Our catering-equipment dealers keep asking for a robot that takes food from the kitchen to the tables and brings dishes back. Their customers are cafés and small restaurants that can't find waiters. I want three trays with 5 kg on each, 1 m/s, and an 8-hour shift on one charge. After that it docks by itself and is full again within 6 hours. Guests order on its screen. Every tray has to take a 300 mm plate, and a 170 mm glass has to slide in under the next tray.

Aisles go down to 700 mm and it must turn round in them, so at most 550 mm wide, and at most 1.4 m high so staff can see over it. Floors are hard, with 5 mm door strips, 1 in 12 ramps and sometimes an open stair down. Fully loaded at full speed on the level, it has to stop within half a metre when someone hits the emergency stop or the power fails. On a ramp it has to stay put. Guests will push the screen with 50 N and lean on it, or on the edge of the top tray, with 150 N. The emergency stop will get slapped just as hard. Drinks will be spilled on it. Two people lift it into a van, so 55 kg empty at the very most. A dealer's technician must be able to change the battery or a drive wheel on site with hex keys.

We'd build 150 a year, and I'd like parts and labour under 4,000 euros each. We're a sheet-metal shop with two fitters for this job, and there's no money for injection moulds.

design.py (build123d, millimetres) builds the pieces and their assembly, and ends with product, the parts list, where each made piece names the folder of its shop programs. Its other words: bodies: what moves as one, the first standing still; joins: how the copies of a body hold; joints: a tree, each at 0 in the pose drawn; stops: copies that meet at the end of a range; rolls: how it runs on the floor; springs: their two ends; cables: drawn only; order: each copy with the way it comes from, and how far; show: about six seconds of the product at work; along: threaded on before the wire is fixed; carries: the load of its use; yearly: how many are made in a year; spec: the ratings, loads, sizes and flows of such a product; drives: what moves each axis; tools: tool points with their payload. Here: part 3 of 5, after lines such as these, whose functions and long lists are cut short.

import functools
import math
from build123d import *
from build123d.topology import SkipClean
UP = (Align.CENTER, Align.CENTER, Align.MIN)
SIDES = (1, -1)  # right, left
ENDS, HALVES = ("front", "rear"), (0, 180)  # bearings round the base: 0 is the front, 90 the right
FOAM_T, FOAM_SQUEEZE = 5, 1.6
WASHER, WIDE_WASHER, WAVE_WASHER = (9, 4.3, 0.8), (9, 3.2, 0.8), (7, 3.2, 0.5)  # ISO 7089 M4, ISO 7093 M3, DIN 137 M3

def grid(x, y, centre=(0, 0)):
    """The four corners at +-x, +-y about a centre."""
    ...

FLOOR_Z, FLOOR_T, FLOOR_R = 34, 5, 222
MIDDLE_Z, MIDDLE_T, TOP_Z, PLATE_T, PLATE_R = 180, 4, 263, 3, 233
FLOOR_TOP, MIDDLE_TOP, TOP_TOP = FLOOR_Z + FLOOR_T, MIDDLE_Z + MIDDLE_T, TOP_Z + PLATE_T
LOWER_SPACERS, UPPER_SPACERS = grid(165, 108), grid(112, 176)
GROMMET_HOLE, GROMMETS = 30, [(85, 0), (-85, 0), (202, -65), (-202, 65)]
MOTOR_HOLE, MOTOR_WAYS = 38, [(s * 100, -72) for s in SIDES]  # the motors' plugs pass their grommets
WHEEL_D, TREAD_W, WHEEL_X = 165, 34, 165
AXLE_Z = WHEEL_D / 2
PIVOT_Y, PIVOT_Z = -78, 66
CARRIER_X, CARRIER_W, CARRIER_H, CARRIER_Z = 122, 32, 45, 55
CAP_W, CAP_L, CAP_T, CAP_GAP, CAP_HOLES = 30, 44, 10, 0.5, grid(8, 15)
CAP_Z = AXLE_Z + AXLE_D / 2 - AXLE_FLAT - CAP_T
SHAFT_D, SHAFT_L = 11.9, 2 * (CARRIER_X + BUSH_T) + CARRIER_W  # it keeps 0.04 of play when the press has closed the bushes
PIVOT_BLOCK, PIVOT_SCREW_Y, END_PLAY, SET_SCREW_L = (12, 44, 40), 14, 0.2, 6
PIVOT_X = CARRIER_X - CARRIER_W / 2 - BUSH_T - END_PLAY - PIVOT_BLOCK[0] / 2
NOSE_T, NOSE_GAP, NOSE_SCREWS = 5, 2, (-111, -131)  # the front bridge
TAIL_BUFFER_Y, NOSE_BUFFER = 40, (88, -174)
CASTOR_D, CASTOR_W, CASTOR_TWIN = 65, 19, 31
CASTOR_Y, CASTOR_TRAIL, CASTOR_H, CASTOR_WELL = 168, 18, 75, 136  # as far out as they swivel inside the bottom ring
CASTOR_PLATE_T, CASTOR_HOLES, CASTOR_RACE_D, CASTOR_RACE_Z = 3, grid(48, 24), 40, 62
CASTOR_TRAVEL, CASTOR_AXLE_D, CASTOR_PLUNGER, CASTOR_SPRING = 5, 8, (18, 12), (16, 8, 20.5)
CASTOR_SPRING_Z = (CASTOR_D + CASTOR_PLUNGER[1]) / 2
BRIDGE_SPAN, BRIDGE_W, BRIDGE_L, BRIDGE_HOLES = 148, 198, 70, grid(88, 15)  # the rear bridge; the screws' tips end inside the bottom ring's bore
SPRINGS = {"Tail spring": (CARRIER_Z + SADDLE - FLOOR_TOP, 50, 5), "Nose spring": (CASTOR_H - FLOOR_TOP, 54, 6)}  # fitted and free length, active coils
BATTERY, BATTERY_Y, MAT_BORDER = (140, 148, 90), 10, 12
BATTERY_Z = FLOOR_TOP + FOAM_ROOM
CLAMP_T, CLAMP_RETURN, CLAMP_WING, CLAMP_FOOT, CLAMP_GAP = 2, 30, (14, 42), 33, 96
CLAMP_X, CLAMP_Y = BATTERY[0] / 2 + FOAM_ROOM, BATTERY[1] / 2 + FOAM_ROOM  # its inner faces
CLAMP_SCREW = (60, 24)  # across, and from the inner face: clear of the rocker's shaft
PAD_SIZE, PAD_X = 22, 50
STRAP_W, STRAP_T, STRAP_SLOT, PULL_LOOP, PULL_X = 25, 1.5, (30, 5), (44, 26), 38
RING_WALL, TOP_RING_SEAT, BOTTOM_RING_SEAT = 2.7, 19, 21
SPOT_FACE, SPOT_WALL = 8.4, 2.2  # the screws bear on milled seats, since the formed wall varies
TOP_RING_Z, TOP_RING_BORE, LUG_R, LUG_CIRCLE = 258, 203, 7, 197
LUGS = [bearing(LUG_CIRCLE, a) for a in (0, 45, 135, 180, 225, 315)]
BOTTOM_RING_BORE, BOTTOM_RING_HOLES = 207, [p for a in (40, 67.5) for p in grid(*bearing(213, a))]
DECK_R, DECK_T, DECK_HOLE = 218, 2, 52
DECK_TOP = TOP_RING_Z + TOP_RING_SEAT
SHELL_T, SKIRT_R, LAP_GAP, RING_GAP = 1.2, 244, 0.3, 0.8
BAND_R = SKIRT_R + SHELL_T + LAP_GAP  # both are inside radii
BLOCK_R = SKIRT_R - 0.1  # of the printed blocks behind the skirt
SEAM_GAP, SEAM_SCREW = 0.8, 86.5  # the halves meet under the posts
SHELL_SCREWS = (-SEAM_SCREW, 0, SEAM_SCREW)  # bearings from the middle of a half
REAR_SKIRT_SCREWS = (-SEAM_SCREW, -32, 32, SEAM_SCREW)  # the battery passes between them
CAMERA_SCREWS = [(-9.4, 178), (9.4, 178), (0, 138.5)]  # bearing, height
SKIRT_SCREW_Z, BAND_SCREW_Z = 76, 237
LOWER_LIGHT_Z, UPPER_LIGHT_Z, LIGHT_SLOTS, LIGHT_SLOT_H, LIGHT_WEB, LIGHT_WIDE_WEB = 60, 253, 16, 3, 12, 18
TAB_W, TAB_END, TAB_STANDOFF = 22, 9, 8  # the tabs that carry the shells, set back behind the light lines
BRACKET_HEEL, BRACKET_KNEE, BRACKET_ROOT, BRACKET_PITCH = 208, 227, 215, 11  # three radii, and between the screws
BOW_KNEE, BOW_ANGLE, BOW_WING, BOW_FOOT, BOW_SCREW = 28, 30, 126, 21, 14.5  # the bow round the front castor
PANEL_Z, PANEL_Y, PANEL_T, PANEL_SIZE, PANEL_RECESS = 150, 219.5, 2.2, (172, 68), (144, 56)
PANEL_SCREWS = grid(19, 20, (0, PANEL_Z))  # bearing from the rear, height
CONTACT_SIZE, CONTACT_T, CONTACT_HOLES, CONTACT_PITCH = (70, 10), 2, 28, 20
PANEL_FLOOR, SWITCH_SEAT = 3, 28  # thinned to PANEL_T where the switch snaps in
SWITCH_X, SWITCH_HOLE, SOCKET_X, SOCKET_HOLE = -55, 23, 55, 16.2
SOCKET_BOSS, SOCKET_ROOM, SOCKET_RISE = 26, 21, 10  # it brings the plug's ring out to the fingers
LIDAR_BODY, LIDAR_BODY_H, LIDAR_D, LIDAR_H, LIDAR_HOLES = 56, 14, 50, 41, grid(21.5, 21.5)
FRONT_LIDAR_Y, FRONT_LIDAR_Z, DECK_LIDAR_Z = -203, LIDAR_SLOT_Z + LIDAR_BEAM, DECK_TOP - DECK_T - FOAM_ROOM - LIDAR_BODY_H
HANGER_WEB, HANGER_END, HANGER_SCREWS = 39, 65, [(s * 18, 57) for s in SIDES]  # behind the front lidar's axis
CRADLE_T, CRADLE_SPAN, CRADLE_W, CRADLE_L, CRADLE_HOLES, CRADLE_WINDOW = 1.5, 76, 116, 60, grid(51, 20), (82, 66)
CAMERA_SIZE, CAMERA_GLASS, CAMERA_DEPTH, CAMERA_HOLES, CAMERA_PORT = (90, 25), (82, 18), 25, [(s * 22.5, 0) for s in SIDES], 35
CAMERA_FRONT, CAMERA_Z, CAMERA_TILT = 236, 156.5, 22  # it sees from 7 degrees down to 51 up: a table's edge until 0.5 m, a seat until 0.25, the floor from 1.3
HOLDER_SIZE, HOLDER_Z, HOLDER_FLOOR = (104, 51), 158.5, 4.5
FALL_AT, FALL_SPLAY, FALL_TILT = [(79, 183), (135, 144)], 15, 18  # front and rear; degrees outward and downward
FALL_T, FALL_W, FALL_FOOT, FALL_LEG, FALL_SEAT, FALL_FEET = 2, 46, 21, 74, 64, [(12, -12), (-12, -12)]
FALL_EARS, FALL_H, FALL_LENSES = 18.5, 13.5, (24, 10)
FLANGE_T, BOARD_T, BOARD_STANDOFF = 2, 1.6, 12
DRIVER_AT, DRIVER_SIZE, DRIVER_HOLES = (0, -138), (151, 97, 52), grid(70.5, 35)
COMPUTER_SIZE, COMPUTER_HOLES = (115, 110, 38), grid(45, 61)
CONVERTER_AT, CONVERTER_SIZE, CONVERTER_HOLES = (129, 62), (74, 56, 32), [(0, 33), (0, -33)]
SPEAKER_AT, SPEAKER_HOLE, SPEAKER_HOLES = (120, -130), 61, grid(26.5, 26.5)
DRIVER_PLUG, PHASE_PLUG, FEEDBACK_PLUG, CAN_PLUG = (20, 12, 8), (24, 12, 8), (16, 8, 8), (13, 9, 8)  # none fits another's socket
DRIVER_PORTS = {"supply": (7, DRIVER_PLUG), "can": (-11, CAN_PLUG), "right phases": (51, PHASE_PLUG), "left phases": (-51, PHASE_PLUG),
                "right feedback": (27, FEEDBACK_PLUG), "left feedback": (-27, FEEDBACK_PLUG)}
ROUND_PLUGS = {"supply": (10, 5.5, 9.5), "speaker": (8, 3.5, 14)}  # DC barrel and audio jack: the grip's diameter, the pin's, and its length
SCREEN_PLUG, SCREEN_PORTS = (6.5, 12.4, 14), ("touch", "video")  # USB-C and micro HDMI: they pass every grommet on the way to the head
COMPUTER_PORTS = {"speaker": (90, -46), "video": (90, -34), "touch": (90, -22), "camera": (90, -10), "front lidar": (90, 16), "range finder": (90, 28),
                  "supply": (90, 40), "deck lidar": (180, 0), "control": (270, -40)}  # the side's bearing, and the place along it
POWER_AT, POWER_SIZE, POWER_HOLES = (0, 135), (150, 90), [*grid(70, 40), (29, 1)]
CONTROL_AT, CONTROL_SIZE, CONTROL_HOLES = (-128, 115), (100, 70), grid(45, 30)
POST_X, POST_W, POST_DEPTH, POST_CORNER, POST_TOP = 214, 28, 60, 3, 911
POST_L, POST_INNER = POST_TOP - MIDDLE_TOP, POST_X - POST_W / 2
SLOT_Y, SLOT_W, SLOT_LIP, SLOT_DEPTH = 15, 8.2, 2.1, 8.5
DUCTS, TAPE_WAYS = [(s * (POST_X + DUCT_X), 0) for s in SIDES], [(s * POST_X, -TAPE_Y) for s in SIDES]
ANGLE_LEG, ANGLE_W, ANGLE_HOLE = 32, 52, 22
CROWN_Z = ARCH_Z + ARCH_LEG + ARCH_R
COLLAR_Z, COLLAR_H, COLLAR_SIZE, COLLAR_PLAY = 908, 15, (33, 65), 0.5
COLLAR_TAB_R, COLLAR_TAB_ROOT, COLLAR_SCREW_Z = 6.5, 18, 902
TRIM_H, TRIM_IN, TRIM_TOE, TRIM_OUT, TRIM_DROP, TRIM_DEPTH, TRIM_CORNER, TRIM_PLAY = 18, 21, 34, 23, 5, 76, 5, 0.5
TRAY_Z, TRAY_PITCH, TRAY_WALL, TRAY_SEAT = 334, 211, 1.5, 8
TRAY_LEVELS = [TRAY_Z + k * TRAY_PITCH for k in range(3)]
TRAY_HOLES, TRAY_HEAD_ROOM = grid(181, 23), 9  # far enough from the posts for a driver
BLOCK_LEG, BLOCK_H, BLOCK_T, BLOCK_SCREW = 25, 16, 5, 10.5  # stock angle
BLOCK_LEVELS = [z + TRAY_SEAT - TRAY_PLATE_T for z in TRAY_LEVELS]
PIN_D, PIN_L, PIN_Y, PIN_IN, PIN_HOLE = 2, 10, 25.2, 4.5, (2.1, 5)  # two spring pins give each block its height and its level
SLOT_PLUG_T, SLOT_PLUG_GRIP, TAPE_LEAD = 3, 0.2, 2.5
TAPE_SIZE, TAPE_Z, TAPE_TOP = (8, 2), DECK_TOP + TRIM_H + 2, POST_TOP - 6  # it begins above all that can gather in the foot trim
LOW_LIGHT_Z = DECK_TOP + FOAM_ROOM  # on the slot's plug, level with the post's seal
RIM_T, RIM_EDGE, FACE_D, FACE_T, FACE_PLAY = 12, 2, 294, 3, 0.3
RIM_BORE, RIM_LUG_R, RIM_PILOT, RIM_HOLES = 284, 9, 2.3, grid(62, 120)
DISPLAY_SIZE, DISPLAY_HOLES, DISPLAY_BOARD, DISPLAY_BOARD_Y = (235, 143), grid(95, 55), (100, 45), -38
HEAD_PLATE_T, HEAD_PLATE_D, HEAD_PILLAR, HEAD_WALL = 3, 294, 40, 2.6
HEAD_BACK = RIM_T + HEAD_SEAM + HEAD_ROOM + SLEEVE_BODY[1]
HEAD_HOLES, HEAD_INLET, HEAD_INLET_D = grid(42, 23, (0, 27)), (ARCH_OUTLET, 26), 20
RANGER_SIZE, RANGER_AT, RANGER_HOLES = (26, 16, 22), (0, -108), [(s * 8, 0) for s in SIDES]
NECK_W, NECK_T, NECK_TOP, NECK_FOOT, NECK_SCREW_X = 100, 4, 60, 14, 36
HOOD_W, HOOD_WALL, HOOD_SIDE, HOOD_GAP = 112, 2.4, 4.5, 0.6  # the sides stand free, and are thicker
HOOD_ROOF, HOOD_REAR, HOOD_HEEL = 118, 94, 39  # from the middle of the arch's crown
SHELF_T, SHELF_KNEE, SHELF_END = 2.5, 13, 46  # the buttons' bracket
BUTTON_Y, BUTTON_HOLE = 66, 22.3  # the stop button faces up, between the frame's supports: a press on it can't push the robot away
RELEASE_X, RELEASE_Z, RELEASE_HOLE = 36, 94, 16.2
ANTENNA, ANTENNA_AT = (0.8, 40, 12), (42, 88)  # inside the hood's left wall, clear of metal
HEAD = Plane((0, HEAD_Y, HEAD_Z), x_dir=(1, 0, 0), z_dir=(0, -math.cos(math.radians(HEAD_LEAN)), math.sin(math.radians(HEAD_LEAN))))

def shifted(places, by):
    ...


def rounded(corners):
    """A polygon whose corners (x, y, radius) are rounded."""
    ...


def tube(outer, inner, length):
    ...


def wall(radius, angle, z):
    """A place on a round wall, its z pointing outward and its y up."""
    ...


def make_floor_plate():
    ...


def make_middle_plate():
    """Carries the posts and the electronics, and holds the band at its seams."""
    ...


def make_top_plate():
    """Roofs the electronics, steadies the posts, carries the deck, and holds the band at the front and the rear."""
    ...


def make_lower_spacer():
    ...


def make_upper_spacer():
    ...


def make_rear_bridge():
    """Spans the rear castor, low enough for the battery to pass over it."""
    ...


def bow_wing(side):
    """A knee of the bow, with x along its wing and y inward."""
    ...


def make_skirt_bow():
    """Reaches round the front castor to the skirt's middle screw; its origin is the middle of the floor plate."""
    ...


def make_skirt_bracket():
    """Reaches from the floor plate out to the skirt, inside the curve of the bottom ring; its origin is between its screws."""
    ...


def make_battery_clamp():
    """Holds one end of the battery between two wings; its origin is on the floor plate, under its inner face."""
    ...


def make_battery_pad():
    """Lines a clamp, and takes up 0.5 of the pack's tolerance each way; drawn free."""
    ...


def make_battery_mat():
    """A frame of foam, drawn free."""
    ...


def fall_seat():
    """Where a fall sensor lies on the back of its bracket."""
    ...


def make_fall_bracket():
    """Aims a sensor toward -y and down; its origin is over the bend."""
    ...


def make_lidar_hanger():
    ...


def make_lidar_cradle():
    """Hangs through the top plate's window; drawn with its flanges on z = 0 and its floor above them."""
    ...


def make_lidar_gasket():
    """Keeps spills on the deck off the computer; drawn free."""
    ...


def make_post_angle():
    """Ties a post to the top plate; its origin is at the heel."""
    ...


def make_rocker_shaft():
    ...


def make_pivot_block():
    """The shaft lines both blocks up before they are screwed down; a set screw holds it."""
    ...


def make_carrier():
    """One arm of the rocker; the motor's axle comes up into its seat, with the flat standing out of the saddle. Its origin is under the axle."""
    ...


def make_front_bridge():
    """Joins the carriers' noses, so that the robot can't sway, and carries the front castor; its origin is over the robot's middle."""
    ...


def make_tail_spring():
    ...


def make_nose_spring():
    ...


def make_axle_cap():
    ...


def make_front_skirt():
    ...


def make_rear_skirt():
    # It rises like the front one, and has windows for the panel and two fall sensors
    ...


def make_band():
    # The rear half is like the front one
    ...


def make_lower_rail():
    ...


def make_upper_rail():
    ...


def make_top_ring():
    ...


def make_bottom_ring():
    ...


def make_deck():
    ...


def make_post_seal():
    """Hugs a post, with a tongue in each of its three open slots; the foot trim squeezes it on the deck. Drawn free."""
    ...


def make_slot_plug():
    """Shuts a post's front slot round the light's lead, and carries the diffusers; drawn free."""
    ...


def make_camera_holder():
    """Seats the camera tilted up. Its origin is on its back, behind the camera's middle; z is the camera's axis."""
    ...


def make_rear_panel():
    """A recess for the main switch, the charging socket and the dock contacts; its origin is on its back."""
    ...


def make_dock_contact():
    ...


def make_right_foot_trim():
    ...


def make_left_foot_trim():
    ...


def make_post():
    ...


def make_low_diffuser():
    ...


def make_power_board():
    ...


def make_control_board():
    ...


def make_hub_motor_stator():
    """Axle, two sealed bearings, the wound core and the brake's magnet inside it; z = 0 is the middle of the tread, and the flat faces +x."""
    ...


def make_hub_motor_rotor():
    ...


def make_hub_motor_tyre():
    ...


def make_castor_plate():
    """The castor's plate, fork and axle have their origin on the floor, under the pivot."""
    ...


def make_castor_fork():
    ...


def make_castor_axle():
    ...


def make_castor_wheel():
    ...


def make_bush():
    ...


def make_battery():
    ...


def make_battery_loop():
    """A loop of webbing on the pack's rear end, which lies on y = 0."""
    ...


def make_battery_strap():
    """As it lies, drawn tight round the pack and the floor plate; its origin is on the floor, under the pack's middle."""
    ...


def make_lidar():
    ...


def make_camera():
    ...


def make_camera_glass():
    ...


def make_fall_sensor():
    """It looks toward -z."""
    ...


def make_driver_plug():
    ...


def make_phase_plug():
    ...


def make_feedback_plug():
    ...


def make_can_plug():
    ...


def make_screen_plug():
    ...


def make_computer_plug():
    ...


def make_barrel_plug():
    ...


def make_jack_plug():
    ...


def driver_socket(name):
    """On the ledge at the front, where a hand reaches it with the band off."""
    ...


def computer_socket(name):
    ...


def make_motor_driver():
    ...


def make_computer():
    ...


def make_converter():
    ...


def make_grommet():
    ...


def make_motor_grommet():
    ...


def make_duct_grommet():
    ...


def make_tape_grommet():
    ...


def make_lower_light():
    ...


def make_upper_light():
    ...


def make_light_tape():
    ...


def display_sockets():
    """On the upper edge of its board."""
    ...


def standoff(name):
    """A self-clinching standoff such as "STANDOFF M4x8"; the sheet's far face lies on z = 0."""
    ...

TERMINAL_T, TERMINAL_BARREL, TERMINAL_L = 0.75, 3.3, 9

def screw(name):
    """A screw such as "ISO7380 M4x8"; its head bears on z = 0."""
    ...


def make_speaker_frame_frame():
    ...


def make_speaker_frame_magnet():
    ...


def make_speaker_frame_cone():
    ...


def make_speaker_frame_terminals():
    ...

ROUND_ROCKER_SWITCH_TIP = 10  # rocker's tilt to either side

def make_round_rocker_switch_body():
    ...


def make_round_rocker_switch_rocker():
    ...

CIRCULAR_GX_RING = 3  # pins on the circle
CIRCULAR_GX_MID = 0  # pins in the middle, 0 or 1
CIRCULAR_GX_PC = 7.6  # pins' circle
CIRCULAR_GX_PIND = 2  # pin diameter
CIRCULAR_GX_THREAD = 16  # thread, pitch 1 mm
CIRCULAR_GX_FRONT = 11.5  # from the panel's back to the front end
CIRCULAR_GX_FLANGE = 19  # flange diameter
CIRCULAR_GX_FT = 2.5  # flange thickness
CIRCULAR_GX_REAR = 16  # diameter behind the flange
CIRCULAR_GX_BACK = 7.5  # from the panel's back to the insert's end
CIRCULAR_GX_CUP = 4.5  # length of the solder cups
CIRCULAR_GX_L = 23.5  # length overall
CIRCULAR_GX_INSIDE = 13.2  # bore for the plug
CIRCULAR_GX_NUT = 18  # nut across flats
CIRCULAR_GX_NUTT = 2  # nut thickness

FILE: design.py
def make_circular_gx_shell():
    with BuildPart() as shell:
        with BuildSketch(Plane.XY.offset(-CIRCULAR_GX_BACK)):
            Circle(CIRCULAR_GX_REAR / 2)
        extrude(amount=CIRCULAR_GX_BACK)
        with BuildSketch(Plane.XY.offset(-CIRCULAR_GX_FT)):
            Circle(CIRCULAR_GX_FLANGE / 2)
        extrude(amount=CIRCULAR_GX_FT)
        with BuildSketch():
            Circle(CIRCULAR_GX_THREAD / 2)
        extrude(amount=CIRCULAR_GX_FRONT)
        chamfer(shell.faces().sort_by(Axis.Z)[-1].edges(), 0.4)
        Cylinder(CIRCULAR_GX_INSIDE / 2, 3 * CIRCULAR_GX_L, mode=Mode.SUBTRACT)
        with Locations((0, CIRCULAR_GX_INSIDE / 2, 0)):  # the slot for the plug's key
            Box(2.2, 1.2, CIRCULAR_GX_FRONT + 1, align=(Align.CENTER, Align.CENTER, Align.MIN), mode=Mode.SUBTRACT)
    return shell.part


def make_circular_gx_insert():
    with BuildPart() as insert:
        with Locations((0, 0, -CIRCULAR_GX_BACK)):
            Cylinder(CIRCULAR_GX_INSIDE / 2 - 0.03, CIRCULAR_GX_BACK + 1, align=(Align.CENTER, Align.CENTER, Align.MIN))
        with PolarLocations(CIRCULAR_GX_PC / 2, CIRCULAR_GX_RING, start_angle=90 + 180 / CIRCULAR_GX_RING):
            Cylinder(CIRCULAR_GX_PIND / 2 + 0.03, 3 * CIRCULAR_GX_L, mode=Mode.SUBTRACT)
        if CIRCULAR_GX_MID:
            Cylinder(CIRCULAR_GX_PIND / 2 + 0.03, 3 * CIRCULAR_GX_L, mode=Mode.SUBTRACT)
    return insert.part


def make_circular_gx_pins():
    with BuildPart() as pins:
        with BuildSketch(Plane.XY.offset(-CIRCULAR_GX_BACK - CIRCULAR_GX_CUP)) as ends:
            with PolarLocations(CIRCULAR_GX_PC / 2, CIRCULAR_GX_RING, start_angle=90 + 180 / CIRCULAR_GX_RING):
                Circle(CIRCULAR_GX_PIND / 2)
            if CIRCULAR_GX_MID:
                Circle(CIRCULAR_GX_PIND / 2)
        extrude(amount=CIRCULAR_GX_L - 2)
        chamfer(pins.faces().group_by(Axis.Z)[-1].edges(), 0.2 * CIRCULAR_GX_PIND)
        with BuildSketch(Plane.XY.offset(-CIRCULAR_GX_BACK - CIRCULAR_GX_CUP)):  # hollow ends for the solder
            with PolarLocations(CIRCULAR_GX_PC / 2, CIRCULAR_GX_RING, start_angle=90 + 180 / CIRCULAR_GX_RING):
                Circle(0.32 * CIRCULAR_GX_PIND)
            if CIRCULAR_GX_MID:
                Circle(0.32 * CIRCULAR_GX_PIND)
        extrude(amount=CIRCULAR_GX_CUP - 0.5, mode=Mode.SUBTRACT)
    return pins.part


def make_circular_gx_nut():
    with BuildPart() as nut:
        with BuildSketch(Plane.XY.offset(2)):
            RegularPolygon(CIRCULAR_GX_NUT / 2, 6, major_radius=False)
            Circle(CIRCULAR_GX_THREAD / 2 + 0.04, mode=Mode.SUBTRACT)
        extrude(amount=CIRCULAR_GX_NUTT)
    return nut.part


# Stop button: the panel's front lies on z = 0
EMERGENCY_STOP_D = 22  # threaded body in the hole
EMERGENCY_STOP_COLLAR = 29.5  # collar diameter
EMERGENCY_STOP_COLLAR_H = 11  # collar height
EMERGENCY_STOP_HEAD = 40  # mushroom head diameter
EMERGENCY_STOP_HEAD_H = 19  # head height
EMERGENCY_STOP_RISE = 39  # head's top above the panel, without a key
EMERGENCY_STOP_TRAVEL = 5  # travel to the latch
EMERGENCY_STOP_KEY_D = 0  # lock barrel in the head, 0 for twist release
EMERGENCY_STOP_PANEL = 2  # panel thickness that it is drawn for
EMERGENCY_STOP_MAX_PANEL = 5  # thickest panel
EMERGENCY_STOP_NUT = 29  # fixing ring diameter
EMERGENCY_STOP_NUT_H = 6  # fixing ring height
EMERGENCY_STOP_DEEP = 47  # depth behind the panel's front, without solder tabs
EMERGENCY_STOP_BLOCK_W = 10  # width of one contact block
EMERGENCY_STOP_BLOCK_L = 38  # length of the contact blocks
EMERGENCY_STOP_BLOCKS = 2  # contact blocks side by side
EMERGENCY_STOP_SCREW = 5.5  # head of a terminal screw, turned from behind (0: solder tabs)
EMERGENCY_STOP_TERM_W = 0  # solder tab's width (0: screw terminals)
EMERGENCY_STOP_TERM_T = 0  # solder tab's thickness
EMERGENCY_STOP_TERM_L = 0  # solder tab's length


def make_emergency_stop_body():
    with BuildPart() as body:
        Cylinder(EMERGENCY_STOP_COLLAR / 2, EMERGENCY_STOP_COLLAR_H, align=(Align.CENTER, Align.CENTER, Align.MIN))
        fillet(body.edges().group_by(Axis.Z)[-1], 1.2)
        Cylinder(EMERGENCY_STOP_D / 2, EMERGENCY_STOP_MAX_PANEL + EMERGENCY_STOP_NUT_H + 2, rotation=(180, 0, 0), align=(Align.CENTER, Align.CENTER, Align.MIN))
        with Locations((0, 0, EMERGENCY_STOP_COLLAR_H)):
            Cylinder(0.41 * EMERGENCY_STOP_D + 0.15, 2 * EMERGENCY_STOP_TRAVEL + 2, mode=Mode.SUBTRACT)  # the head's stem slides here
    return body.part


def make_emergency_stop_head():
    with BuildPart() as head:
        with Locations((0, 0, EMERGENCY_STOP_RISE - EMERGENCY_STOP_HEAD_H / 2)):
            Cylinder(EMERGENCY_STOP_HEAD / 2, EMERGENCY_STOP_HEAD_H)
        fillet(head.edges().group_by(Axis.Z)[-1], 0.5 * EMERGENCY_STOP_HEAD_H)
        fillet(head.edges().group_by(Axis.Z)[0], 1.5)
        with Locations((0, 0, EMERGENCY_STOP_COLLAR_H - 0.8)):
            Cylinder(0.41 * EMERGENCY_STOP_D, EMERGENCY_STOP_RISE - EMERGENCY_STOP_COLLAR_H - 2, align=(Align.CENTER, Align.CENTER, Align.MIN))
        if EMERGENCY_STOP_KEY_D:
            with Locations((0, 0, EMERGENCY_STOP_RISE - 1)):
                Cylinder(EMERGENCY_STOP_KEY_D / 2, 5, align=(Align.CENTER, Align.CENTER, Align.MIN))
            with Locations((0, 0, EMERGENCY_STOP_RISE + 4)):
                Box(2, 0.55 * EMERGENCY_STOP_KEY_D, 6, mode=Mode.SUBTRACT)  # keyway
        else:
            with BuildSketch(Plane.XY.offset(EMERGENCY_STOP_RISE)):  # arrows that show the way to turn
                for a in (0, 120, 240):
                    SlotArc(CenterArc((0, 0), 0.19 * EMERGENCY_STOP_HEAD, a, 60), 0.035 * EMERGENCY_STOP_HEAD)
                    with Locations(Location((0.19 * EMERGENCY_STOP_HEAD * math.cos(math.radians(a)), 0.19 * EMERGENCY_STOP_HEAD * math.sin(math.radians(a)), 0), (0, 0, a + 30))):
                        RegularPolygon(0.07 * EMERGENCY_STOP_HEAD, 3)
            extrude(amount=-0.7, mode=Mode.SUBTRACT)
    return head.part


def make_emergency_stop_nut():
    with BuildPart() as nut:
        with Locations((0, 0, -EMERGENCY_STOP_PANEL - EMERGENCY_STOP_NUT_H / 2)):
            Cylinder(EMERGENCY_STOP_NUT / 2, EMERGENCY_STOP_NUT_H)
            with PolarLocations(EMERGENCY_STOP_NUT / 2, 12):
                Cylinder(0.05 * EMERGENCY_STOP_NUT, EMERGENCY_STOP_NUT_H, mode=Mode.SUBTRACT)
            Cylinder(EMERGENCY_STOP_D / 2, EMERGENCY_STOP_NUT_H, mode=Mode.SUBTRACT)
    return nut.part

def make_emergency_stop_contacts():
    top = -EMERGENCY_STOP_MAX_PANEL - EMERGENCY_STOP_NUT_H - 2
    with BuildPart() as contacts:
        with Locations((0, 0, top - 3)):
            Box(EMERGENCY_STOP_COLLAR, EMERGENCY_STOP_COLLAR, 6)  # coupling on the body's end
        fillet(contacts.edges().filter_by(Axis.Z), 2)
        with Locations((0, 0, (top - 6 - EMERGENCY_STOP_DEEP) / 2)):
            with GridLocations(EMERGENCY_STOP_BLOCK_W, 0, EMERGENCY_STOP_BLOCKS, 1):
                Box(EMERGENCY_STOP_BLOCK_W - 0.3, EMERGENCY_STOP_BLOCK_L, EMERGENCY_STOP_DEEP + top - 6)
        if EMERGENCY_STOP_SCREW:
            with GridLocations(EMERGENCY_STOP_BLOCK_W, EMERGENCY_STOP_BLOCK_L, EMERGENCY_STOP_BLOCKS, 2):
                with Locations((0, 0, 8 - EMERGENCY_STOP_DEEP)):
                    Box(4.5, 12, 4.5, mode=Mode.SUBTRACT)  # the wire goes in at the block's end
            with GridLocations(EMERGENCY_STOP_BLOCK_W, EMERGENCY_STOP_BLOCK_L - 10, EMERGENCY_STOP_BLOCKS, 2):
                with Locations((0, 0, -EMERGENCY_STOP_DEEP)):
                    Cylinder(EMERGENCY_STOP_SCREW / 2 + 0.5, 6, mode=Mode.SUBTRACT)
                with Locations((0, 0, 2.2 - EMERGENCY_STOP_DEEP)):
                    Cylinder(EMERGENCY_STOP_SCREW / 2, 2.4)  # terminal screw, sunk
                with Locations((0, 0, 1 - EMERGENCY_STOP_DEEP)):
                    Box(EMERGENCY_STOP_SCREW, 1, 1.6, mode=Mode.SUBTRACT)
        else:
            with Locations((0, 0, -EMERGENCY_STOP_DEEP - EMERGENCY_STOP_TERM_L / 2)):
                with GridLocations(EMERGENCY_STOP_BLOCK_W, EMERGENCY_STOP_BLOCK_L - 1.6 * EMERGENCY_STOP_TERM_W, EMERGENCY_STOP_BLOCKS, 2):
                    Box(EMERGENCY_STOP_TERM_W, EMERGENCY_STOP_TERM_T, EMERGENCY_STOP_TERM_L)
    return contacts.part


# Brake release: the panel's front lies on z = 0
RELEASE_BARREL = 16  # barrel thread, major diameter
RELEASE_HEAD = 18  # head diameter
RELEASE_HEAD_H = 2  # head height
RELEASE_BUTTON = 12  # button diameter
RELEASE_RAISE = 0.3  # how far the button stands above the head
RELEASE_TRAVEL = 2.5  # button travel
RELEASE_THREAD_L = 15  # threaded length behind the panel's front
RELEASE_DEPTH = 26  # depth behind the panel's front, without the tabs
RELEASE_TABS = [(-4, 0), (0, 0), (4, 0)]  # tabs' places, x and y
RELEASE_TAB_L = 7  # tab length
RELEASE_NUT = 18  # nut across flats
RELEASE_PANEL = 2  # panel thickness for which the nut is drawn


def make_release_body():
    with BuildPart() as body:
        with Locations((0, 0, RELEASE_HEAD_H / 2)):
            Cylinder(RELEASE_HEAD / 2, RELEASE_HEAD_H)
        chamfer(body.edges().sort_by(Axis.Z)[-1], 0.8)
        with Locations((0, 0, -RELEASE_THREAD_L / 2)):
            Cylinder(RELEASE_BARREL / 2, RELEASE_THREAD_L)
        with Locations((0, 0, -RELEASE_DEPTH / 2)):
            Cylinder(RELEASE_BARREL / 2 - 1, RELEASE_DEPTH)  # plastic switch block
        with Locations(*[(x, y, -RELEASE_DEPTH - RELEASE_TAB_L / 2) for x, y in RELEASE_TABS]):
            Box(0.5, 2.8, RELEASE_TAB_L)
        with Locations(*[Location((x, y, -RELEASE_DEPTH - RELEASE_TAB_L + 2), (0, 90, 0)) for x, y in RELEASE_TABS]):
            Cylinder(0.6, 1, mode=Mode.SUBTRACT)
        with Locations((0, 0, RELEASE_HEAD_H - 2.6 - RELEASE_TRAVEL)):
            Cylinder(RELEASE_BUTTON / 2 + 0.1, 9, align=UP, mode=Mode.SUBTRACT)
    return body.part


def make_release_button():
    with BuildPart() as button:
        with Locations((0, 0, RELEASE_HEAD_H - 2.5)):
            Cylinder(RELEASE_BUTTON / 2, 2.5 + RELEASE_RAISE, align=UP)
        fillet(button.edges().sort_by(Axis.Z)[-1], 0.25)
    return button.part


def make_release_nut():
    with BuildPart() as nut:
        with BuildSketch(Plane.XY.offset(-RELEASE_PANEL)):
            RegularPolygon(RELEASE_NUT / 2, 6, major_radius=False)
            Circle(RELEASE_BARREL / 2 + 0.04, mode=Mode.SUBTRACT)
        extrude(amount=-3)
    return nut.part


# Buffer: a rubber foot with a moulded-in washer; its seat lies on z = 0, and it points to -z
BUFFER_D = 20  # diameter at the seat
BUFFER_D2 = 17  # diameter at the tip
BUFFER_H = 14  # height
BUFFER_HOLE = 4.3  # hole for the screw
BUFFER_SINK = 9  # recess for the screw's head
BUFFER_SEAT = 4.2  # from the seat to the face under the screw's head
BUFFER_WASHER = 10.6  # washer's outside diameter


def make_buffer_foot():
    with BuildPart() as foot:
        with Locations((0, 0, -BUFFER_H / 2)):
            Cone(BUFFER_D2 / 2, BUFFER_D / 2, BUFFER_H)
        fillet(foot.edges().group_by(Axis.Z)[0], 0.08 * BUFFER_H + 0.3)
        with Locations((0, 0, -BUFFER_H / 2)):
            Cylinder(BUFFER_HOLE / 2, BUFFER_H, mode=Mode.SUBTRACT)
        with Locations((0, 0, -(BUFFER_H + BUFFER_SEAT) / 2)):
            Cylinder(BUFFER_SINK / 2, BUFFER_H - BUFFER_SEAT, mode=Mode.SUBTRACT)
        with Locations((0, 0, 0.5 - BUFFER_SEAT)):
            Cylinder(BUFFER_WASHER / 2, 1, mode=Mode.SUBTRACT)  # the washer, moulded in
    return foot.part


def make_buffer_washer():
    with BuildPart() as washer:
        with Locations((0, 0, 0.5 - BUFFER_SEAT)):
            Cylinder(BUFFER_WASHER / 2, 1)
            Cylinder(BUFFER_HOLE / 2, 1, mode=Mode.SUBTRACT)
    return washer.part


# Head pillar
HEXAGON_STANDOFF_M = 4  # thread, major diameter
HEXAGON_STANDOFF_L = HEAD_PILLAR  # length
HEXAGON_STANDOFF_AF = 7  # width across flats
HEXAGON_STANDOFF_DEPTH = 10  # thread depth from each end; half of L where it runs right through


def make_hexagon_standoff_standoff():
    up = (Align.CENTER, Align.CENTER, Align.MIN)
    with BuildPart() as standoff:
        Cylinder(0.59 * HEXAGON_STANDOFF_AF, HEXAGON_STANDOFF_L, align=up)
        chamfer(standoff.edges().filter_by(GeomType.CIRCLE), 0.08 * HEXAGON_STANDOFF_AF)  # turned ends, which cut the hexagon's corners
        with BuildSketch():
            RegularPolygon(HEXAGON_STANDOFF_AF / 2, 6, major_radius=False, rotation=30)
        extrude(amount=HEXAGON_STANDOFF_L, mode=Mode.INTERSECT)
        with Locations((0, 0, 0), (0, 0, HEXAGON_STANDOFF_L - HEXAGON_STANDOFF_DEPTH)):
            Cylinder(HEXAGON_STANDOFF_M / 2, HEXAGON_STANDOFF_DEPTH, align=up, mode=Mode.SUBTRACT)  # threads, at their major diameter
    return standoff.part


# ---------------------------------------------------------------- what the trays carry

def turned(outline):
    with BuildPart() as vessel:
        with BuildSketch(Plane.XZ):
            add(rounded(outline))
        revolve(axis=Axis.Z)
    return vessel.part


SAUCER_WELL = 4


def make_saucer():
    return turned([(0, 0, 0), (58, 0, 20), (80, 11, 0), (79, 14, 0), (58, SAUCER_WELL, 20), (0, SAUCER_WELL, 0)])


def make_cup():
    with BuildPart() as cup:
        with Locations(Location((52, 0, 38), (90, 0, 0))):
            Torus(15, 3.5)
        add(turned([(0, 0, 0), (24, 0, 0), (45, 18, 28), (48, 62, 0), (0, 62, 0)]))
        add(turned([(0, 5, 0), (23, 5, 0), (41, 21, 24), (44.5, 63, 0), (0, 63, 0)]), mode=Mode.SUBTRACT)
    return cup.part


def bottle(radius, shoulder, neck, height):
    return turned([(0, 0, 0), (radius, 0, 5), (radius, shoulder, 20), (13, neck, 6), (13, height, 1.5), (0, height, 0)])


def make_can():
    return turned([(0, 0, 0), (22, 0, 0), (26.5, 6, 0), (26.5, 125, 0), (24, 131, 0), (24, 134, 0), (0, 134, 0)])


# ---------------------------------------------------------------- places

def at(x, y, z, way=(0, 0, 1)):
    return Plane((x, y, z), z_dir=way).location


def from_above(places, z):
    return [Pos(x, y, z) for x, y in places]


def from_below(places, z):
    return [Pos(x, y, z) * Rot(180, 0, 0) for x, y in places]


def on_posts(*places):
    """Places on the right post, then the same ones on the left."""
    return [Rot(0, 0, turn) * place for turn in (0, 180) for place in places]


def on_head(places, depth, behind=True):
    return [HEAD.location * Pos(x, y, -depth) * Rot(180 * behind, 0, 0) for x, y in places]


def in_slot(x, y, z, way, along=(0, 0, 1)):
    """A hammer nut under the face at x, y, z."""
    return Plane((x, y, z), x_dir=along, z_dir=way).location * Pos(0, 0, -SLOT_LIP)


def inner_screws(z, grip):
    return on_posts(*[at(POST_INNER - grip, s * SLOT_Y, z, (-1, 0, 0)) for s in SIDES])


def inner_nuts(z):
    return on_posts(*[in_slot(POST_INNER, s * SLOT_Y, z, (-1, 0, 0)) for s in SIDES])


def plan(places):
    return [(round(place.position.X, 3), round(place.position.Y, 3)) for place in places]


def in_front_slots(*levels):
    return [Pos(s * POST_X, -POST_DEPTH / 2, z) for z in levels for s in SIDES]


CASTORS = [(0, -CASTOR_Y), (0, CASTOR_Y)]
CASTOR_SPRINGS = shifted(CASTORS, (0, CASTOR_TRAIL))
BRIDGE_FEET = shifted(BRIDGE_HOLES, CASTORS[1])
BOW_FEET = plan(bow_wing(side) * Pos(side * (BOW_WING - TAB_W / 2) + s * BRACKET_PITCH / 2, BOW_SCREW) for side in SIDES for s in SIDES)
HANGER, HANGER_HOLES = Pos(0, FRONT_LIDAR_Y, FRONT_LIDAR_Z), shifted(HANGER_SCREWS, (0, FRONT_LIDAR_Y))
SPRING_PLACES = {name: [(s * x, y) for s in SIDES] for name, (x, y) in zip(SPRINGS, ((CARRIER_X, TAIL_BUFFER_Y), NOSE_BUFFER))}
BUFFERS = [place for places in SPRING_PLACES.values() for place in places]
FLOOR_BUFFERS = from_below(BUFFERS, FLOOR_TOP)
ROCKER_BUFFERS = [seat for name, places in SPRING_PLACES.items() for seat in from_above(places, FLOOR_TOP + SPRINGS[name][0])]
PIVOTS = [(s * PIVOT_X, PIVOT_Y) for s in SIDES]
PIVOT_FEET = grid(PIVOT_X, PIVOT_SCREW_Y, (0, PIVOT_Y))
CARRIERS = [(s * CARRIER_X, 0) for s in SIDES]
BUSHES = [at(x + s * CARRIER_W / 2, PIVOT_Y, PIVOT_Z, (s, 0, 0)) for x, _ in CARRIERS for s in SIDES]
NOSE_HOLES = [(x, y) for x, _ in CARRIERS for y in NOSE_SCREWS]
SKIRT_TABS = [*SHELL_SCREWS, *[180 + a for a in REAR_SKIRT_SCREWS]]
BRACKET_TABS = [a for a in SKIRT_TABS if a]  # the bow has the one in the middle
SEAM_TABS = [half + s * SEAM_SCREW for half in HALVES for s in SIDES]
BAND_TABS = [*SEAM_TABS, *HALVES]
BRACKETS = [Rot(0, 0, a - 90) * Pos(BRACKET_ROOT, 0, FLOOR_TOP) for a in BRACKET_TABS]
BRACKET_FEET = plan(place * Pos(0, s * BRACKET_PITCH / 2) for place in BRACKETS for s in SIDES)
CLAMPS = [Pos(0, BATTERY_Y) * Rot(0, 0, 180 + half) * Pos(0, CLAMP_Y, FLOOR_TOP) for half in HALVES]
CLAMP_PADS = [pad for s in SIDES for z in [sum(CLAMP_WING) / 2] for pad in (at(s * PAD_X, 0, z, (0, -1, 0)), at(s * CLAMP_X, PAD_SIZE / 2 - CLAMP_RETURN, z, (-s, 0, 0)))]
CLAMP_FEET = plan(place * Pos(s * CLAMP_SCREW[0], CLAMP_SCREW[1]) for place in CLAMPS for s in SIDES)
BATTERY_REAR, LINK_Z = BATTERY_Y + BATTERY[1] / 2, BATTERY_Z + BATTERY[2] - 20  # where its loop and its leads are
FALL_BRACKETS = [Rot(0, 0, half) * Pos(s * x, -y, MIDDLE_Z) * Rot(0, 0, s * FALL_SPLAY) for half, (x, y) in zip(HALVES, FALL_AT) for s in SIDES]
FALL_SENSORS = [place * fall_seat() for place in FALL_BRACKETS]
FALL_HOLES = plan(place * Pos(*foot) for place in FALL_BRACKETS for foot in FALL_FEET)
ANGLE_BOLTS = grid(POST_INNER - ANGLE_HOLE, SLOT_Y)
UNIT_HOLES = shifted(DRIVER_HOLES, DRIVER_AT) + COMPUTER_HOLES + shifted(CONVERTER_HOLES, CONVERTER_AT)
BOARD_HOLES = shifted(POWER_HOLES, POWER_AT) + shifted(CONTROL_HOLES, CONTROL_AT)
BOARD_Z = MIDDLE_Z + BOARD_STANDOFF
DRIVER_SOCKETS = {name: Pos(*DRIVER_AT, MIDDLE_TOP) * driver_socket(name) for name in DRIVER_PORTS}
COMPUTER_SOCKETS = {name: Pos(0, 0, MIDDLE_TOP) * computer_socket(name) for name in COMPUTER_PORTS}
DISPLAY_SOCKETS = {name: HEAD.location * socket for name, socket in zip(SCREEN_PORTS, display_sockets())}
# Each kind of plug, and its sockets with the unit that has them
PLUGS = {**{name: [(DRIVER_SOCKETS[port], "Motor driver-1") for port, (_, fits) in DRIVER_PORTS.items() if fits == size]
            for name, size in (("Driver plug", DRIVER_PLUG), ("Phase plug", PHASE_PLUG), ("Feedback plug", FEEDBACK_PLUG), ("CAN plug", CAN_PLUG))},
         "Computer plug": [(socket, "Computer-1") for port, socket in COMPUTER_SOCKETS.items() if port not in (*SCREEN_PORTS, *ROUND_PLUGS)],
         "Barrel plug": [(COMPUTER_SOCKETS["supply"], "Computer-1")], "Jack plug": [(COMPUTER_SOCKETS["speaker"], "Computer-1")],
         "Screen plug": [(sockets[port], host) for sockets, host in ((COMPUTER_SOCKETS, "Computer-1"), (DISPLAY_SOCKETS, "Display-1")) for port in SCREEN_PORTS]}
HUBS = [Plane((s * WHEEL_X, 0, AXLE_Z), x_dir=(0, 0, -1), z_dir=(s, 0, 0)).location for s in SIDES]
CASTOR_WHEELS = [(s * CASTOR_TWIN, y + CASTOR_TRAIL, CASTOR_D / 2) for _, y in CASTORS for s in SIDES]
CAMERA = wall(CAMERA_FRONT, 0, CAMERA_Z) * Rot(-CAMERA_TILT, 0, 0) * Pos(0, 0, -CAMERA_DEPTH)
HOLDER = CAMERA * Pos(0, 0, -HOLDER_FLOOR)
RANGER = on_head([RANGER_AT], RIM_T + HEAD_PLATE_T)[0]
PANEL = wall(PANEL_Y, 180, PANEL_Z)
SWITCH, SOCKET = PANEL * Pos(-SWITCH_X, 0, PANEL_T), PANEL * Pos(-SOCKET_X, 0, SOCKET_RISE)
SWITCH_THROW = 2 * ROUND_ROCKER_SWITCH_TIP
SPEAKER = Pos(*SPEAKER_AT, MIDDLE_Z) * Rot(180, 0, 0)
BUTTON = Pos(0, BUTTON_Y, CROWN_Z + HOOD_ROOF) * Rot(0, 0, 90)
RELEASE = Pos(RELEASE_X, 0) * wall(HOOD_REAR, 180, CROWN_Z + RELEASE_Z)
AERIAL = Pos(HOOD_SIDE - HOOD_W / 2, ANTENNA_AT[0], CROWN_Z + ANTENNA_AT[1])
CONTACT_BOLTS = grid(CONTACT_HOLES, CONTACT_PITCH / 2)
LIVE_BOLTS, PLAIN_BOLTS = CONTACT_BOLTS[2:], CONTACT_BOLTS[:2]  # one of each contact takes its lead
BLOCKS = [place for z in BLOCK_LEVELS for place in on_posts(Pos(POST_INNER, 0, z) * Rot(0, 180, 0))]
POST_PINS = [(-POST_W / 2, s * PIN_Y, z - BLOCK_SCREW - MIDDLE_TOP) for z in BLOCK_LEVELS for s in SIDES]
TRAY_TOPS = [z + TRAY_SEAT for z in TRAY_LEVELS]
TRIM_SCREW_Z = DECK_TOP + TRIM_H / 2
SKIRT_OUT = SKIRT_R + SHELL_T
SAUCERS, CUPS, BOTTLES = [(-88, -30), (102, -10)], [(-112, -28), (126, -12)], [(-63, -17), (-4, -96), (34, -12)]


def behind_contacts(depth):
    """On the contacts' screws, so far behind their washers and ring terminals."""
    return [PANEL * place for bolts, terminal in ((LIVE_BOLTS, TERMINAL_T), (PLAIN_BOLTS, 0)) for place in from_below(bolts, -WIDE_WASHER[2] - terminal - depth)]


# Each use of a fastener: its name and its places. Machine screws without a lock nut have a thread-locking patch
FASTENERS = {
    "skirt standoff": ("STANDOFF M4x8", [wall(SKIRT_R - TAB_STANDOFF, a, SKIRT_SCREW_Z) for a in BRACKET_TABS]),
    "bow standoff": ("STANDOFF M4x8", [wall(SKIRT_R - TAB_STANDOFF, 0, SKIRT_SCREW_Z)]),
    "bracket washer": ("ISO7089 M4", from_above(BRACKET_FEET + BOW_FEET, FLOOR_TOP + PLATE_T)),  # they keep the tips off the bottom ring
    "bracket": ("ISO7380 M4x8", from_above(BRACKET_FEET + BOW_FEET, FLOOR_TOP + PLATE_T + WASHER[2])),
    "front lidar": ("ISO10642 M3x8", [HANGER * place for place in from_above(LIDAR_HOLES, PLATE_T)]),
    "hanger": ("ISO7380 M4x6", from_below(HANGER_HOLES, MIDDLE_Z - PLATE_T)),
    **{f"{end} castor": ("ISO7380 M5x8", from_below(shifted(CASTOR_HOLES, castor), CASTOR_H - CASTOR_PLATE_T)) for end, castor in zip(ENDS, CASTORS)},
    "castor nut": ("CLINCH M5", from_above(shifted(CASTOR_HOLES, CASTORS[1]), CASTOR_H + PLATE_T)),
    "bridge": ("ISO7380 M5x8", from_above(BRIDGE_FEET, FLOOR_TOP + PLATE_T)),
    **{f"fall sensor {n}": ("ISO7380 M3x5", [sensor * Pos(s * FALL_EARS, 0, 1.5) for s in SIDES]) for n, sensor in enumerate(FALL_SENSORS, 1)},
    "fall bracket": ("ISO7380 M4x6", from_below(FALL_HOLES, MIDDLE_Z - FALL_T)),
    "floor": ("ISO7380 M6x16", from_below(LOWER_SPACERS, FLOOR_Z)),
    "pivot": ("ISO7380 M6x25", from_below(PIVOT_FEET, FLOOR_Z)),
    "shaft": ("ISO4026 M5x6", from_above(PIVOTS, PIVOT_Z + SHAFT_D / 2 + SET_SCREW_L)),
    "nose": ("ISO7380 M6x16", from_below(NOSE_HOLES, CASTOR_H)),
    **{f"{host} buffer": ("ISO7380 M4x8", [seat * Pos(0, 0, -BUFFER_SEAT) * Rot(180, 0, 0) for seat in seats]) for host, seats in (("floor", FLOOR_BUFFERS), ("rocker", ROCKER_BUFFERS))},
    "right cap": ("ISO4762 M5x20", from_below(shifted(CAP_HOLES, CARRIERS[0]), CAP_Z)),
    "left cap": ("ISO4762 M5x20", from_below(shifted(CAP_HOLES, CARRIERS[1]), CAP_Z)),
    "clamp": ("ISO7380 M5x8", from_above(CLAMP_FEET, FLOOR_TOP + CLAMP_T)),
    "board standoff": ("STANDOFF M3x12", from_above(BOARD_HOLES, MIDDLE_Z)),
    "seam standoff": ("STANDOFF M4x8", [wall(BAND_R - TAB_STANDOFF, a, BAND_SCREW_Z) for a in SEAM_TABS]),
    "upper spacer": ("ISO7380 M6x16", from_below(UPPER_SPACERS, MIDDLE_Z)),
    "post": ("ISO4762 M6x20", from_below(grid(POST_X, SLOT_Y), MIDDLE_Z)),
    "angle nut": ("hammer nut", inner_nuts(TOP_Z - ANGLE_HOLE)),
    "angle": ("ISO7380 M5x10", inner_screws(TOP_Z - ANGLE_HOLE, PLATE_T)),
    "middle": ("ISO7380 M6x16", from_above(LOWER_SPACERS, MIDDLE_TOP)),
    "unit": ("ISO7380 M4x6", from_above(UNIT_HOLES, MIDDLE_TOP + FLANGE_T)),
    "speaker": ("ISO7380 M3x5", [SPEAKER * place for place in from_above(SPEAKER_HOLES, 0.8)]),
    "board": ("ISO7380 M3x6", from_above(BOARD_HOLES, BOARD_Z + BOARD_T)),
    "camera": ("ISO7380 M3x8", [CAMERA * place for place in from_below(CAMERA_HOLES, -HOLDER_FLOOR)]),
    "holder insert": ("INSERT M3x4", [wall(BLOCK_R, a, z) for a, z in CAMERA_SCREWS]),
    "panel insert": ("INSERT M3x4", [wall(BLOCK_R, 180 + a, z) for a, z in PANEL_SCREWS]),
    "holder": ("ISO7380 M3x6", [wall(SKIRT_OUT, a, z) for a, z in CAMERA_SCREWS]),
    "panel": ("ISO7380 M3x6", [wall(SKIRT_OUT, 180 + a, z) for a, z in PANEL_SCREWS]),
    "contact sleeve": ("brass sleeve", [PANEL * place for place in from_above(CONTACT_BOLTS, 0)]),
    "contact": ("ISO7380 M3x12", [PANEL * place for place in from_above(CONTACT_BOLTS, PANEL_FLOOR + CONTACT_T)]),
    "contact washer": ("ISO7093 M3", [PANEL * place for place in from_below(CONTACT_BOLTS, 0)]),
    "contact terminal": ("ring terminal", [PANEL * place for place in from_below(LIVE_BOLTS, -WIDE_WASHER[2])]),
    "contact spring": ("DIN137 M3", behind_contacts(0)),
    "contact nut": ("ISO4032 M3", behind_contacts(WAVE_WASHER[2])),
    "skirt": ("ISO7380 M4x6", [wall(SKIRT_OUT, a, SKIRT_SCREW_Z) for a in SKIRT_TABS]),
    "deck lidar": ("ISO7380 M3x8", from_below(LIDAR_HOLES, DECK_LIDAR_Z - CRADLE_T)),
    "cradle": ("ISO7380 M3x5", from_above(CRADLE_HOLES, TOP_TOP + CRADLE_T)),
    "band standoff": ("STANDOFF M4x8", [wall(BAND_R - TAB_STANDOFF, a, BAND_SCREW_Z) for a in HALVES]),
    "deck standoff": ("STANDOFF M4x12", from_above(LUGS, TOP_Z)),
    "top": ("ISO7380 M6x16", from_above(UPPER_SPACERS, TOP_TOP)),
    "top angle": ("ISO7380 M5x14", from_above(ANGLE_BOLTS, TOP_TOP)),
    "top angle nut": ("ISO7040 M5", from_below(ANGLE_BOLTS, TOP_Z - PLATE_T)),
    "band": ("ISO7380 M4x6", [wall(BAND_R + SHELL_T, a, BAND_SCREW_Z) for a in BAND_TABS]),
    "top ring": ("ISO7380 M4x10", from_above(LUGS, DECK_TOP + SPOT_WALL)),
    "bottom ring": ("ISO7380 M4x8", from_below(BOTTOM_RING_HOLES, FLOOR_Z - SPOT_WALL)),
    "trim nut": ("hammer nut", [in_slot(s * POST_X, POST_DEPTH / 2, TRIM_SCREW_Z, (0, 1, 0)) for s in SIDES]),
    "trim": ("ISO7380 M5x16", [at(s * POST_X, TRIM_DEPTH / 2, TRIM_SCREW_Z, (0, 1, 0)) for s in SIDES]),
    **{f"block pin {k}": ("spring pin", on_posts(*[at(POST_INNER + PIN_IN - PIN_L, s * PIN_Y, z - BLOCK_SCREW, (-1, 0, 0)) for s in SIDES])) for k, z in enumerate(BLOCK_LEVELS)},
    **{f"block nut {k}": ("hammer nut", inner_nuts(z - BLOCK_SCREW)) for k, z in enumerate(BLOCK_LEVELS)},
    **{f"block {k}": ("ISO7380 M5x12", inner_screws(z - BLOCK_SCREW, BLOCK_T)) for k, z in enumerate(BLOCK_LEVELS)},
    **{f"tray {k}": ("ISO7380 M4x10", from_above(TRAY_HOLES, z)) for k, z in enumerate(TRAY_TOPS)},
    "arch": ("ISO4762 M5x16", from_below(grid(POST_X, SLOT_Y), POST_TOP)),
    "collar": ("ISO7380 M5x8", on_posts(at(POST_X - COLLAR_SIZE[0] / 2, 0, COLLAR_SCREW_Z, (-1, 0, 0)))),
    "crown nut": ("hammer nut", [in_slot(x, y, CROWN_Z, (0, y, 0), (1, 0, 0)) for x, y in grid(NECK_SCREW_X, POST_DEPTH / 2)]),
    "neck": ("ISO7380 M5x10", [at(s * NECK_SCREW_X, -POST_DEPTH / 2 - NECK_T, CROWN_Z, (0, -1, 0)) for s in SIDES]),
    "pillar": ("ISO7380 M4x8", on_head(HEAD_HOLES, RIM_T, False)),
    "display": ("ISO7380 M3x6", on_head(DISPLAY_HOLES, RIM_T + HEAD_PLATE_T)),
    "range finder": ("ISO7380 M3x8", on_head(shifted(RANGER_HOLES, RANGER_AT), RIM_T, False)),
    "rim": ("TAPPING 2.9x9.5", on_head(RIM_HOLES, RIM_T + HEAD_PLATE_T)),
    "head": ("ISO7380 M4x16", on_head(HEAD_HOLES, HEAD_BACK + NECK_T)),
    "button bracket": ("ISO7380 M5x10", [at(s * NECK_SCREW_X, POST_DEPTH / 2 + SHELF_T, CROWN_Z, (0, 1, 0)) for s in SIDES]),
}
KINDS = {"ISO7380": "Button screw", "ISO4762": "Cap screw", "ISO10642": "Countersunk screw", "ISO4026": "Set screw", "TAPPING": "Tapping screw",
         "ISO7089": "Washer", "ISO7093": "Wide washer", "DIN137": "Wave washer", "ISO4032": "Nut", "ISO7040": "Lock nut", "CLINCH": "Clinch nut", "STANDOFF": "Standoff", "INSERT": "Insert"}


def piece_name(bought):
    standard, size = bought.split()
    return f"{KINDS.get(standard, standard.title())} {size}"


def places_of(bought):
    return [place for name, places in FASTENERS.values() if name == bought for place in places]


def placed(shape, places):
    return [place * shape for place in places]


def plugged(name):
    return [socket for socket, _ in PLUGS[name]]


def screws(bought):
    return placed(screw(bought), places_of(bought))


def standoffs(bought):
    return placed(standoff(bought), places_of(bought))


if __name__ == "__main__":
    assembly = Compound(children=[
        Pos(0, 0, FLOOR_Z) * make_floor_plate(),  # Floor plate-1
        Pos(0, 0, MIDDLE_Z) * make_middle_plate(),  # Middle plate-1
        Pos(0, 0, TOP_Z) * make_top_plate(),  # Top plate-1
        *placed(make_lower_spacer(), from_above(LOWER_SPACERS, FLOOR_TOP)),  # Lower spacer
        *placed(make_upper_spacer(), from_above(UPPER_SPACERS, MIDDLE_TOP)),  # Upper spacer
        Pos(0, 0, CASTOR_H) * make_front_bridge(),  # Front bridge-1
        Pos(*CASTORS[1], FLOOR_TOP) * make_rear_bridge(),  # Rear bridge-1
        *placed(make_castor_plate(), from_above(CASTORS, 0)),  # Castor plate
        *placed(make_castor_fork(), from_above(CASTORS, 0)),  # Castor fork
        *placed(make_castor_axle(), from_above(CASTORS, 0)),  # Castor axle
        *placed(tube(*CASTOR_SPRING), from_above(CASTOR_SPRINGS, CASTOR_SPRING_Z)),  # Castor spring
        *placed(make_castor_wheel(), [at(*p, (1, 0, 0)) for p in CASTOR_WHEELS]),  # Castor wheel
        at(-SHAFT_L / 2, PIVOT_Y, PIVOT_Z, (1, 0, 0)) * make_rocker_shaft(),  # Rocker shaft-1
        *placed(make_pivot_block(), from_above(PIVOTS, FLOOR_TOP)),  # Pivot block
        *placed(make_carrier(), from_above(CARRIERS, CARRIER_Z)),  # Carrier
        *placed(make_bush(), BUSHES),  # Bush
        *placed(make_axle_cap(), from_above(CARRIERS, CAP_Z)),  # Axle cap
        *placed(make_buffer_foot(), FLOOR_BUFFERS + ROCKER_BUFFERS),  # Buffer
        *placed(make_buffer_washer(), FLOOR_BUFFERS + ROCKER_BUFFERS),  # Buffer washer
        *placed(make_tail_spring(), from_above(SPRING_PLACES["Tail spring"], FLOOR_TOP)),  # Tail spring
        *placed(make_nose_spring(), from_above(SPRING_PLACES["Nose spring"], FLOOR_TOP)),  # Nose spring
        *placed(make_hub_motor_stator(), HUBS),  # Hub motor stator
        *placed(make_hub_motor_rotor(), HUBS),  # Hub motor rotor
        *placed(make_hub_motor_tyre(), HUBS),  # Hub motor tyre
        Pos(0, BATTERY_Y, FLOOR_TOP) * make_battery_mat(),  # Battery mat-1
        Pos(0, BATTERY_Y, BATTERY_Z) * make_battery(),  # Battery-1

        Pos(PULL_X, BATTERY_REAR, LINK_Z) * make_battery_loop(),  # Battery loop-1
        Pos(0, BATTERY_Y, 0) * make_battery_strap(),  # Battery strap-1
        *placed(make_battery_clamp(), CLAMPS),  # Battery clamp
        *placed(make_battery_pad(), [clamp * pad for clamp in CLAMPS for pad in CLAMP_PADS]),  # Battery pad
        *placed(make_fall_bracket(), FALL_BRACKETS),  # Fall bracket
        *placed(make_fall_sensor(), FALL_SENSORS),  # Fall sensor
        *placed(make_lidar(), [HANGER * Rot(180, 0, 0), Pos(0, 0, DECK_LIDAR_Z)]),  # Lidar
        HANGER * make_lidar_hanger(),  # Lidar hanger-1
        Pos(0, 0, TOP_TOP + CRADLE_T) * Rot(180, 0, 0) * make_lidar_cradle(),  # Lidar cradle-1
        Pos(0, 0, DECK_TOP - DECK_T - FOAM_T) * make_lidar_gasket(),  # Lidar gasket-1
        *placed(make_motor_grommet(), from_above(MOTOR_WAYS, MIDDLE_Z)),  # Motor grommet
        *placed(make_grommet(), from_above(GROMMETS, MIDDLE_Z)),  # Grommet
        *placed(make_duct_grommet(), from_above(DUCTS, MIDDLE_Z) + from_above(DUCTS, POST_TOP)),  # Duct grommet
        *placed(make_tape_grommet(), from_above(TAPE_WAYS, MIDDLE_Z)),  # Tape grommet
        Pos(*DRIVER_AT, MIDDLE_TOP) * make_motor_driver(),  # Motor driver-1
        Pos(0, 0, MIDDLE_TOP) * make_computer(),  # Computer-1
        *placed(make_driver_plug(), plugged("Driver plug")),  # Driver plug
        *placed(make_phase_plug(), plugged("Phase plug")),  # Phase plug
        *placed(make_feedback_plug(), plugged("Feedback plug")),  # Feedback plug
        *placed(make_can_plug(), plugged("CAN plug")),  # CAN plug
        *placed(make_screen_plug(), plugged("Screen plug")),  # Screen plug
        *placed(make_computer_plug(), plugged("Computer plug")),  # Computer plug
        *placed(make_barrel_plug(), plugged("Barrel plug")),  # Barrel plug
        *placed(make_jack_plug(), plugged("Jack plug")),  # Jack plug
        Pos(*CONVERTER_AT, MIDDLE_TOP) * make_converter(),  # Converter-1
        SPEAKER * make_speaker_frame_frame(),  # Loudspeaker frame-1
        SPEAKER * make_speaker_frame_magnet(),  # Loudspeaker magnet-1
        SPEAKER * make_speaker_frame_cone(),  # Loudspeaker cone-1
        SPEAKER * make_speaker_frame_terminals(),  # Loudspeaker terminals-1
        Pos(*POWER_AT, BOARD_Z) * make_power_board(),  # Power board-1
        Pos(*CONTROL_AT, BOARD_Z) * make_control_board(),  # Control board-1
        *placed(make_skirt_bracket(), BRACKETS),  # Skirt bracket
        Pos(0, 0, FLOOR_TOP) * make_skirt_bow(),  # Skirt bow-1
        make_front_skirt(),  # Front skirt-1
        Rot(0, 0, 180) * make_rear_skirt(),  # Rear skirt-1
        *placed(make_band(), [Rot(0, 0, a) for a in HALVES]),  # Band
        *placed(make_lower_rail(), [Pos(0, 0, LOWER_LIGHT_Z) * Rot(0, 0, a) for a in HALVES]),  # Lower rail
        *placed(make_upper_rail(), [Pos(0, 0, UPPER_LIGHT_Z) * Rot(0, 0, a) for a in HALVES]),  # Upper rail
        *placed(make_lower_light(), [Pos(0, 0, LOWER_LIGHT_Z) * Rot(0, 0, a) for a in HALVES]),  # Lower light
        *placed(make_upper_light(), [Pos(0, 0, UPPER_LIGHT_Z) * Rot(0, 0, a) for a in HALVES]),  # Upper light
        HOLDER * make_camera_holder(),  # Camera holder-1
        CAMERA * make_camera(),  # Camera-1
        CAMERA * Pos(0, 0, CAMERA_DEPTH - 1.5) * make_camera_glass(),  # Camera glass-1
        PANEL * make_rear_panel(),  # Rear panel-1
        *placed(make_dock_contact(), [PANEL * Pos(0, s * CONTACT_PITCH / 2, PANEL_FLOOR) for s in SIDES]),  # Dock contact
        SWITCH * make_round_rocker_switch_body(),  # Main switch body-1
        SWITCH * Rot(-SWITCH_THROW, 0, 0) * make_round_rocker_switch_rocker(),  # Main switch rocker-1
        SOCKET * make_circular_gx_shell(),  # Charge socket shell-1
        SOCKET * make_circular_gx_insert(),  # Charge socket insert-1
        SOCKET * make_circular_gx_pins(),  # Charge socket pins-1
        SOCKET * Pos(0, 0, PANEL_T - 2) * make_circular_gx_nut(),  # Charge socket nut-1
        Pos(0, 0, DECK_TOP - DECK_T) * make_deck(),  # Deck-1
        Pos(0, 0, TOP_RING_Z) * make_top_ring(),  # Top ring-1
        Pos(0, 0, FLOOR_Z + BOTTOM_RING_SEAT) * Rot(180, 0, 0) * make_bottom_ring(),  # Bottom ring-1
        *placed(make_post(), on_posts(Pos(POST_X, 0, MIDDLE_TOP))),  # Post
        *placed(make_post_angle(), on_posts(Pos(POST_INNER, 0, TOP_Z))),  # Post angle
        *placed(make_post_seal(), [Pos(POST_X, 0, DECK_TOP), Pos(-POST_X, 0, DECK_TOP + FOAM_T) * Rot(0, 180, 0)]),  # Post seal
        Pos(POST_X, 0, DECK_TOP) * make_right_foot_trim(),  # Right foot trim-1
        Pos(-POST_X, 0, DECK_TOP) * Rot(0, 0, 180) * make_left_foot_trim(),  # Left foot trim-1
        *placed(make_slot_plug(), in_front_slots(LOW_LIGHT_Z - SLOT_PLUG_T)),  # Slot plug
        *placed(make_light_tape(), [place * Pos(0, SLOT_DEPTH, 0) for place in in_front_slots(TAPE_Z)]),  # Light tape
        *placed(make_low_diffuser(), in_front_slots(LOW_LIGHT_Z)),  # Low diffuser
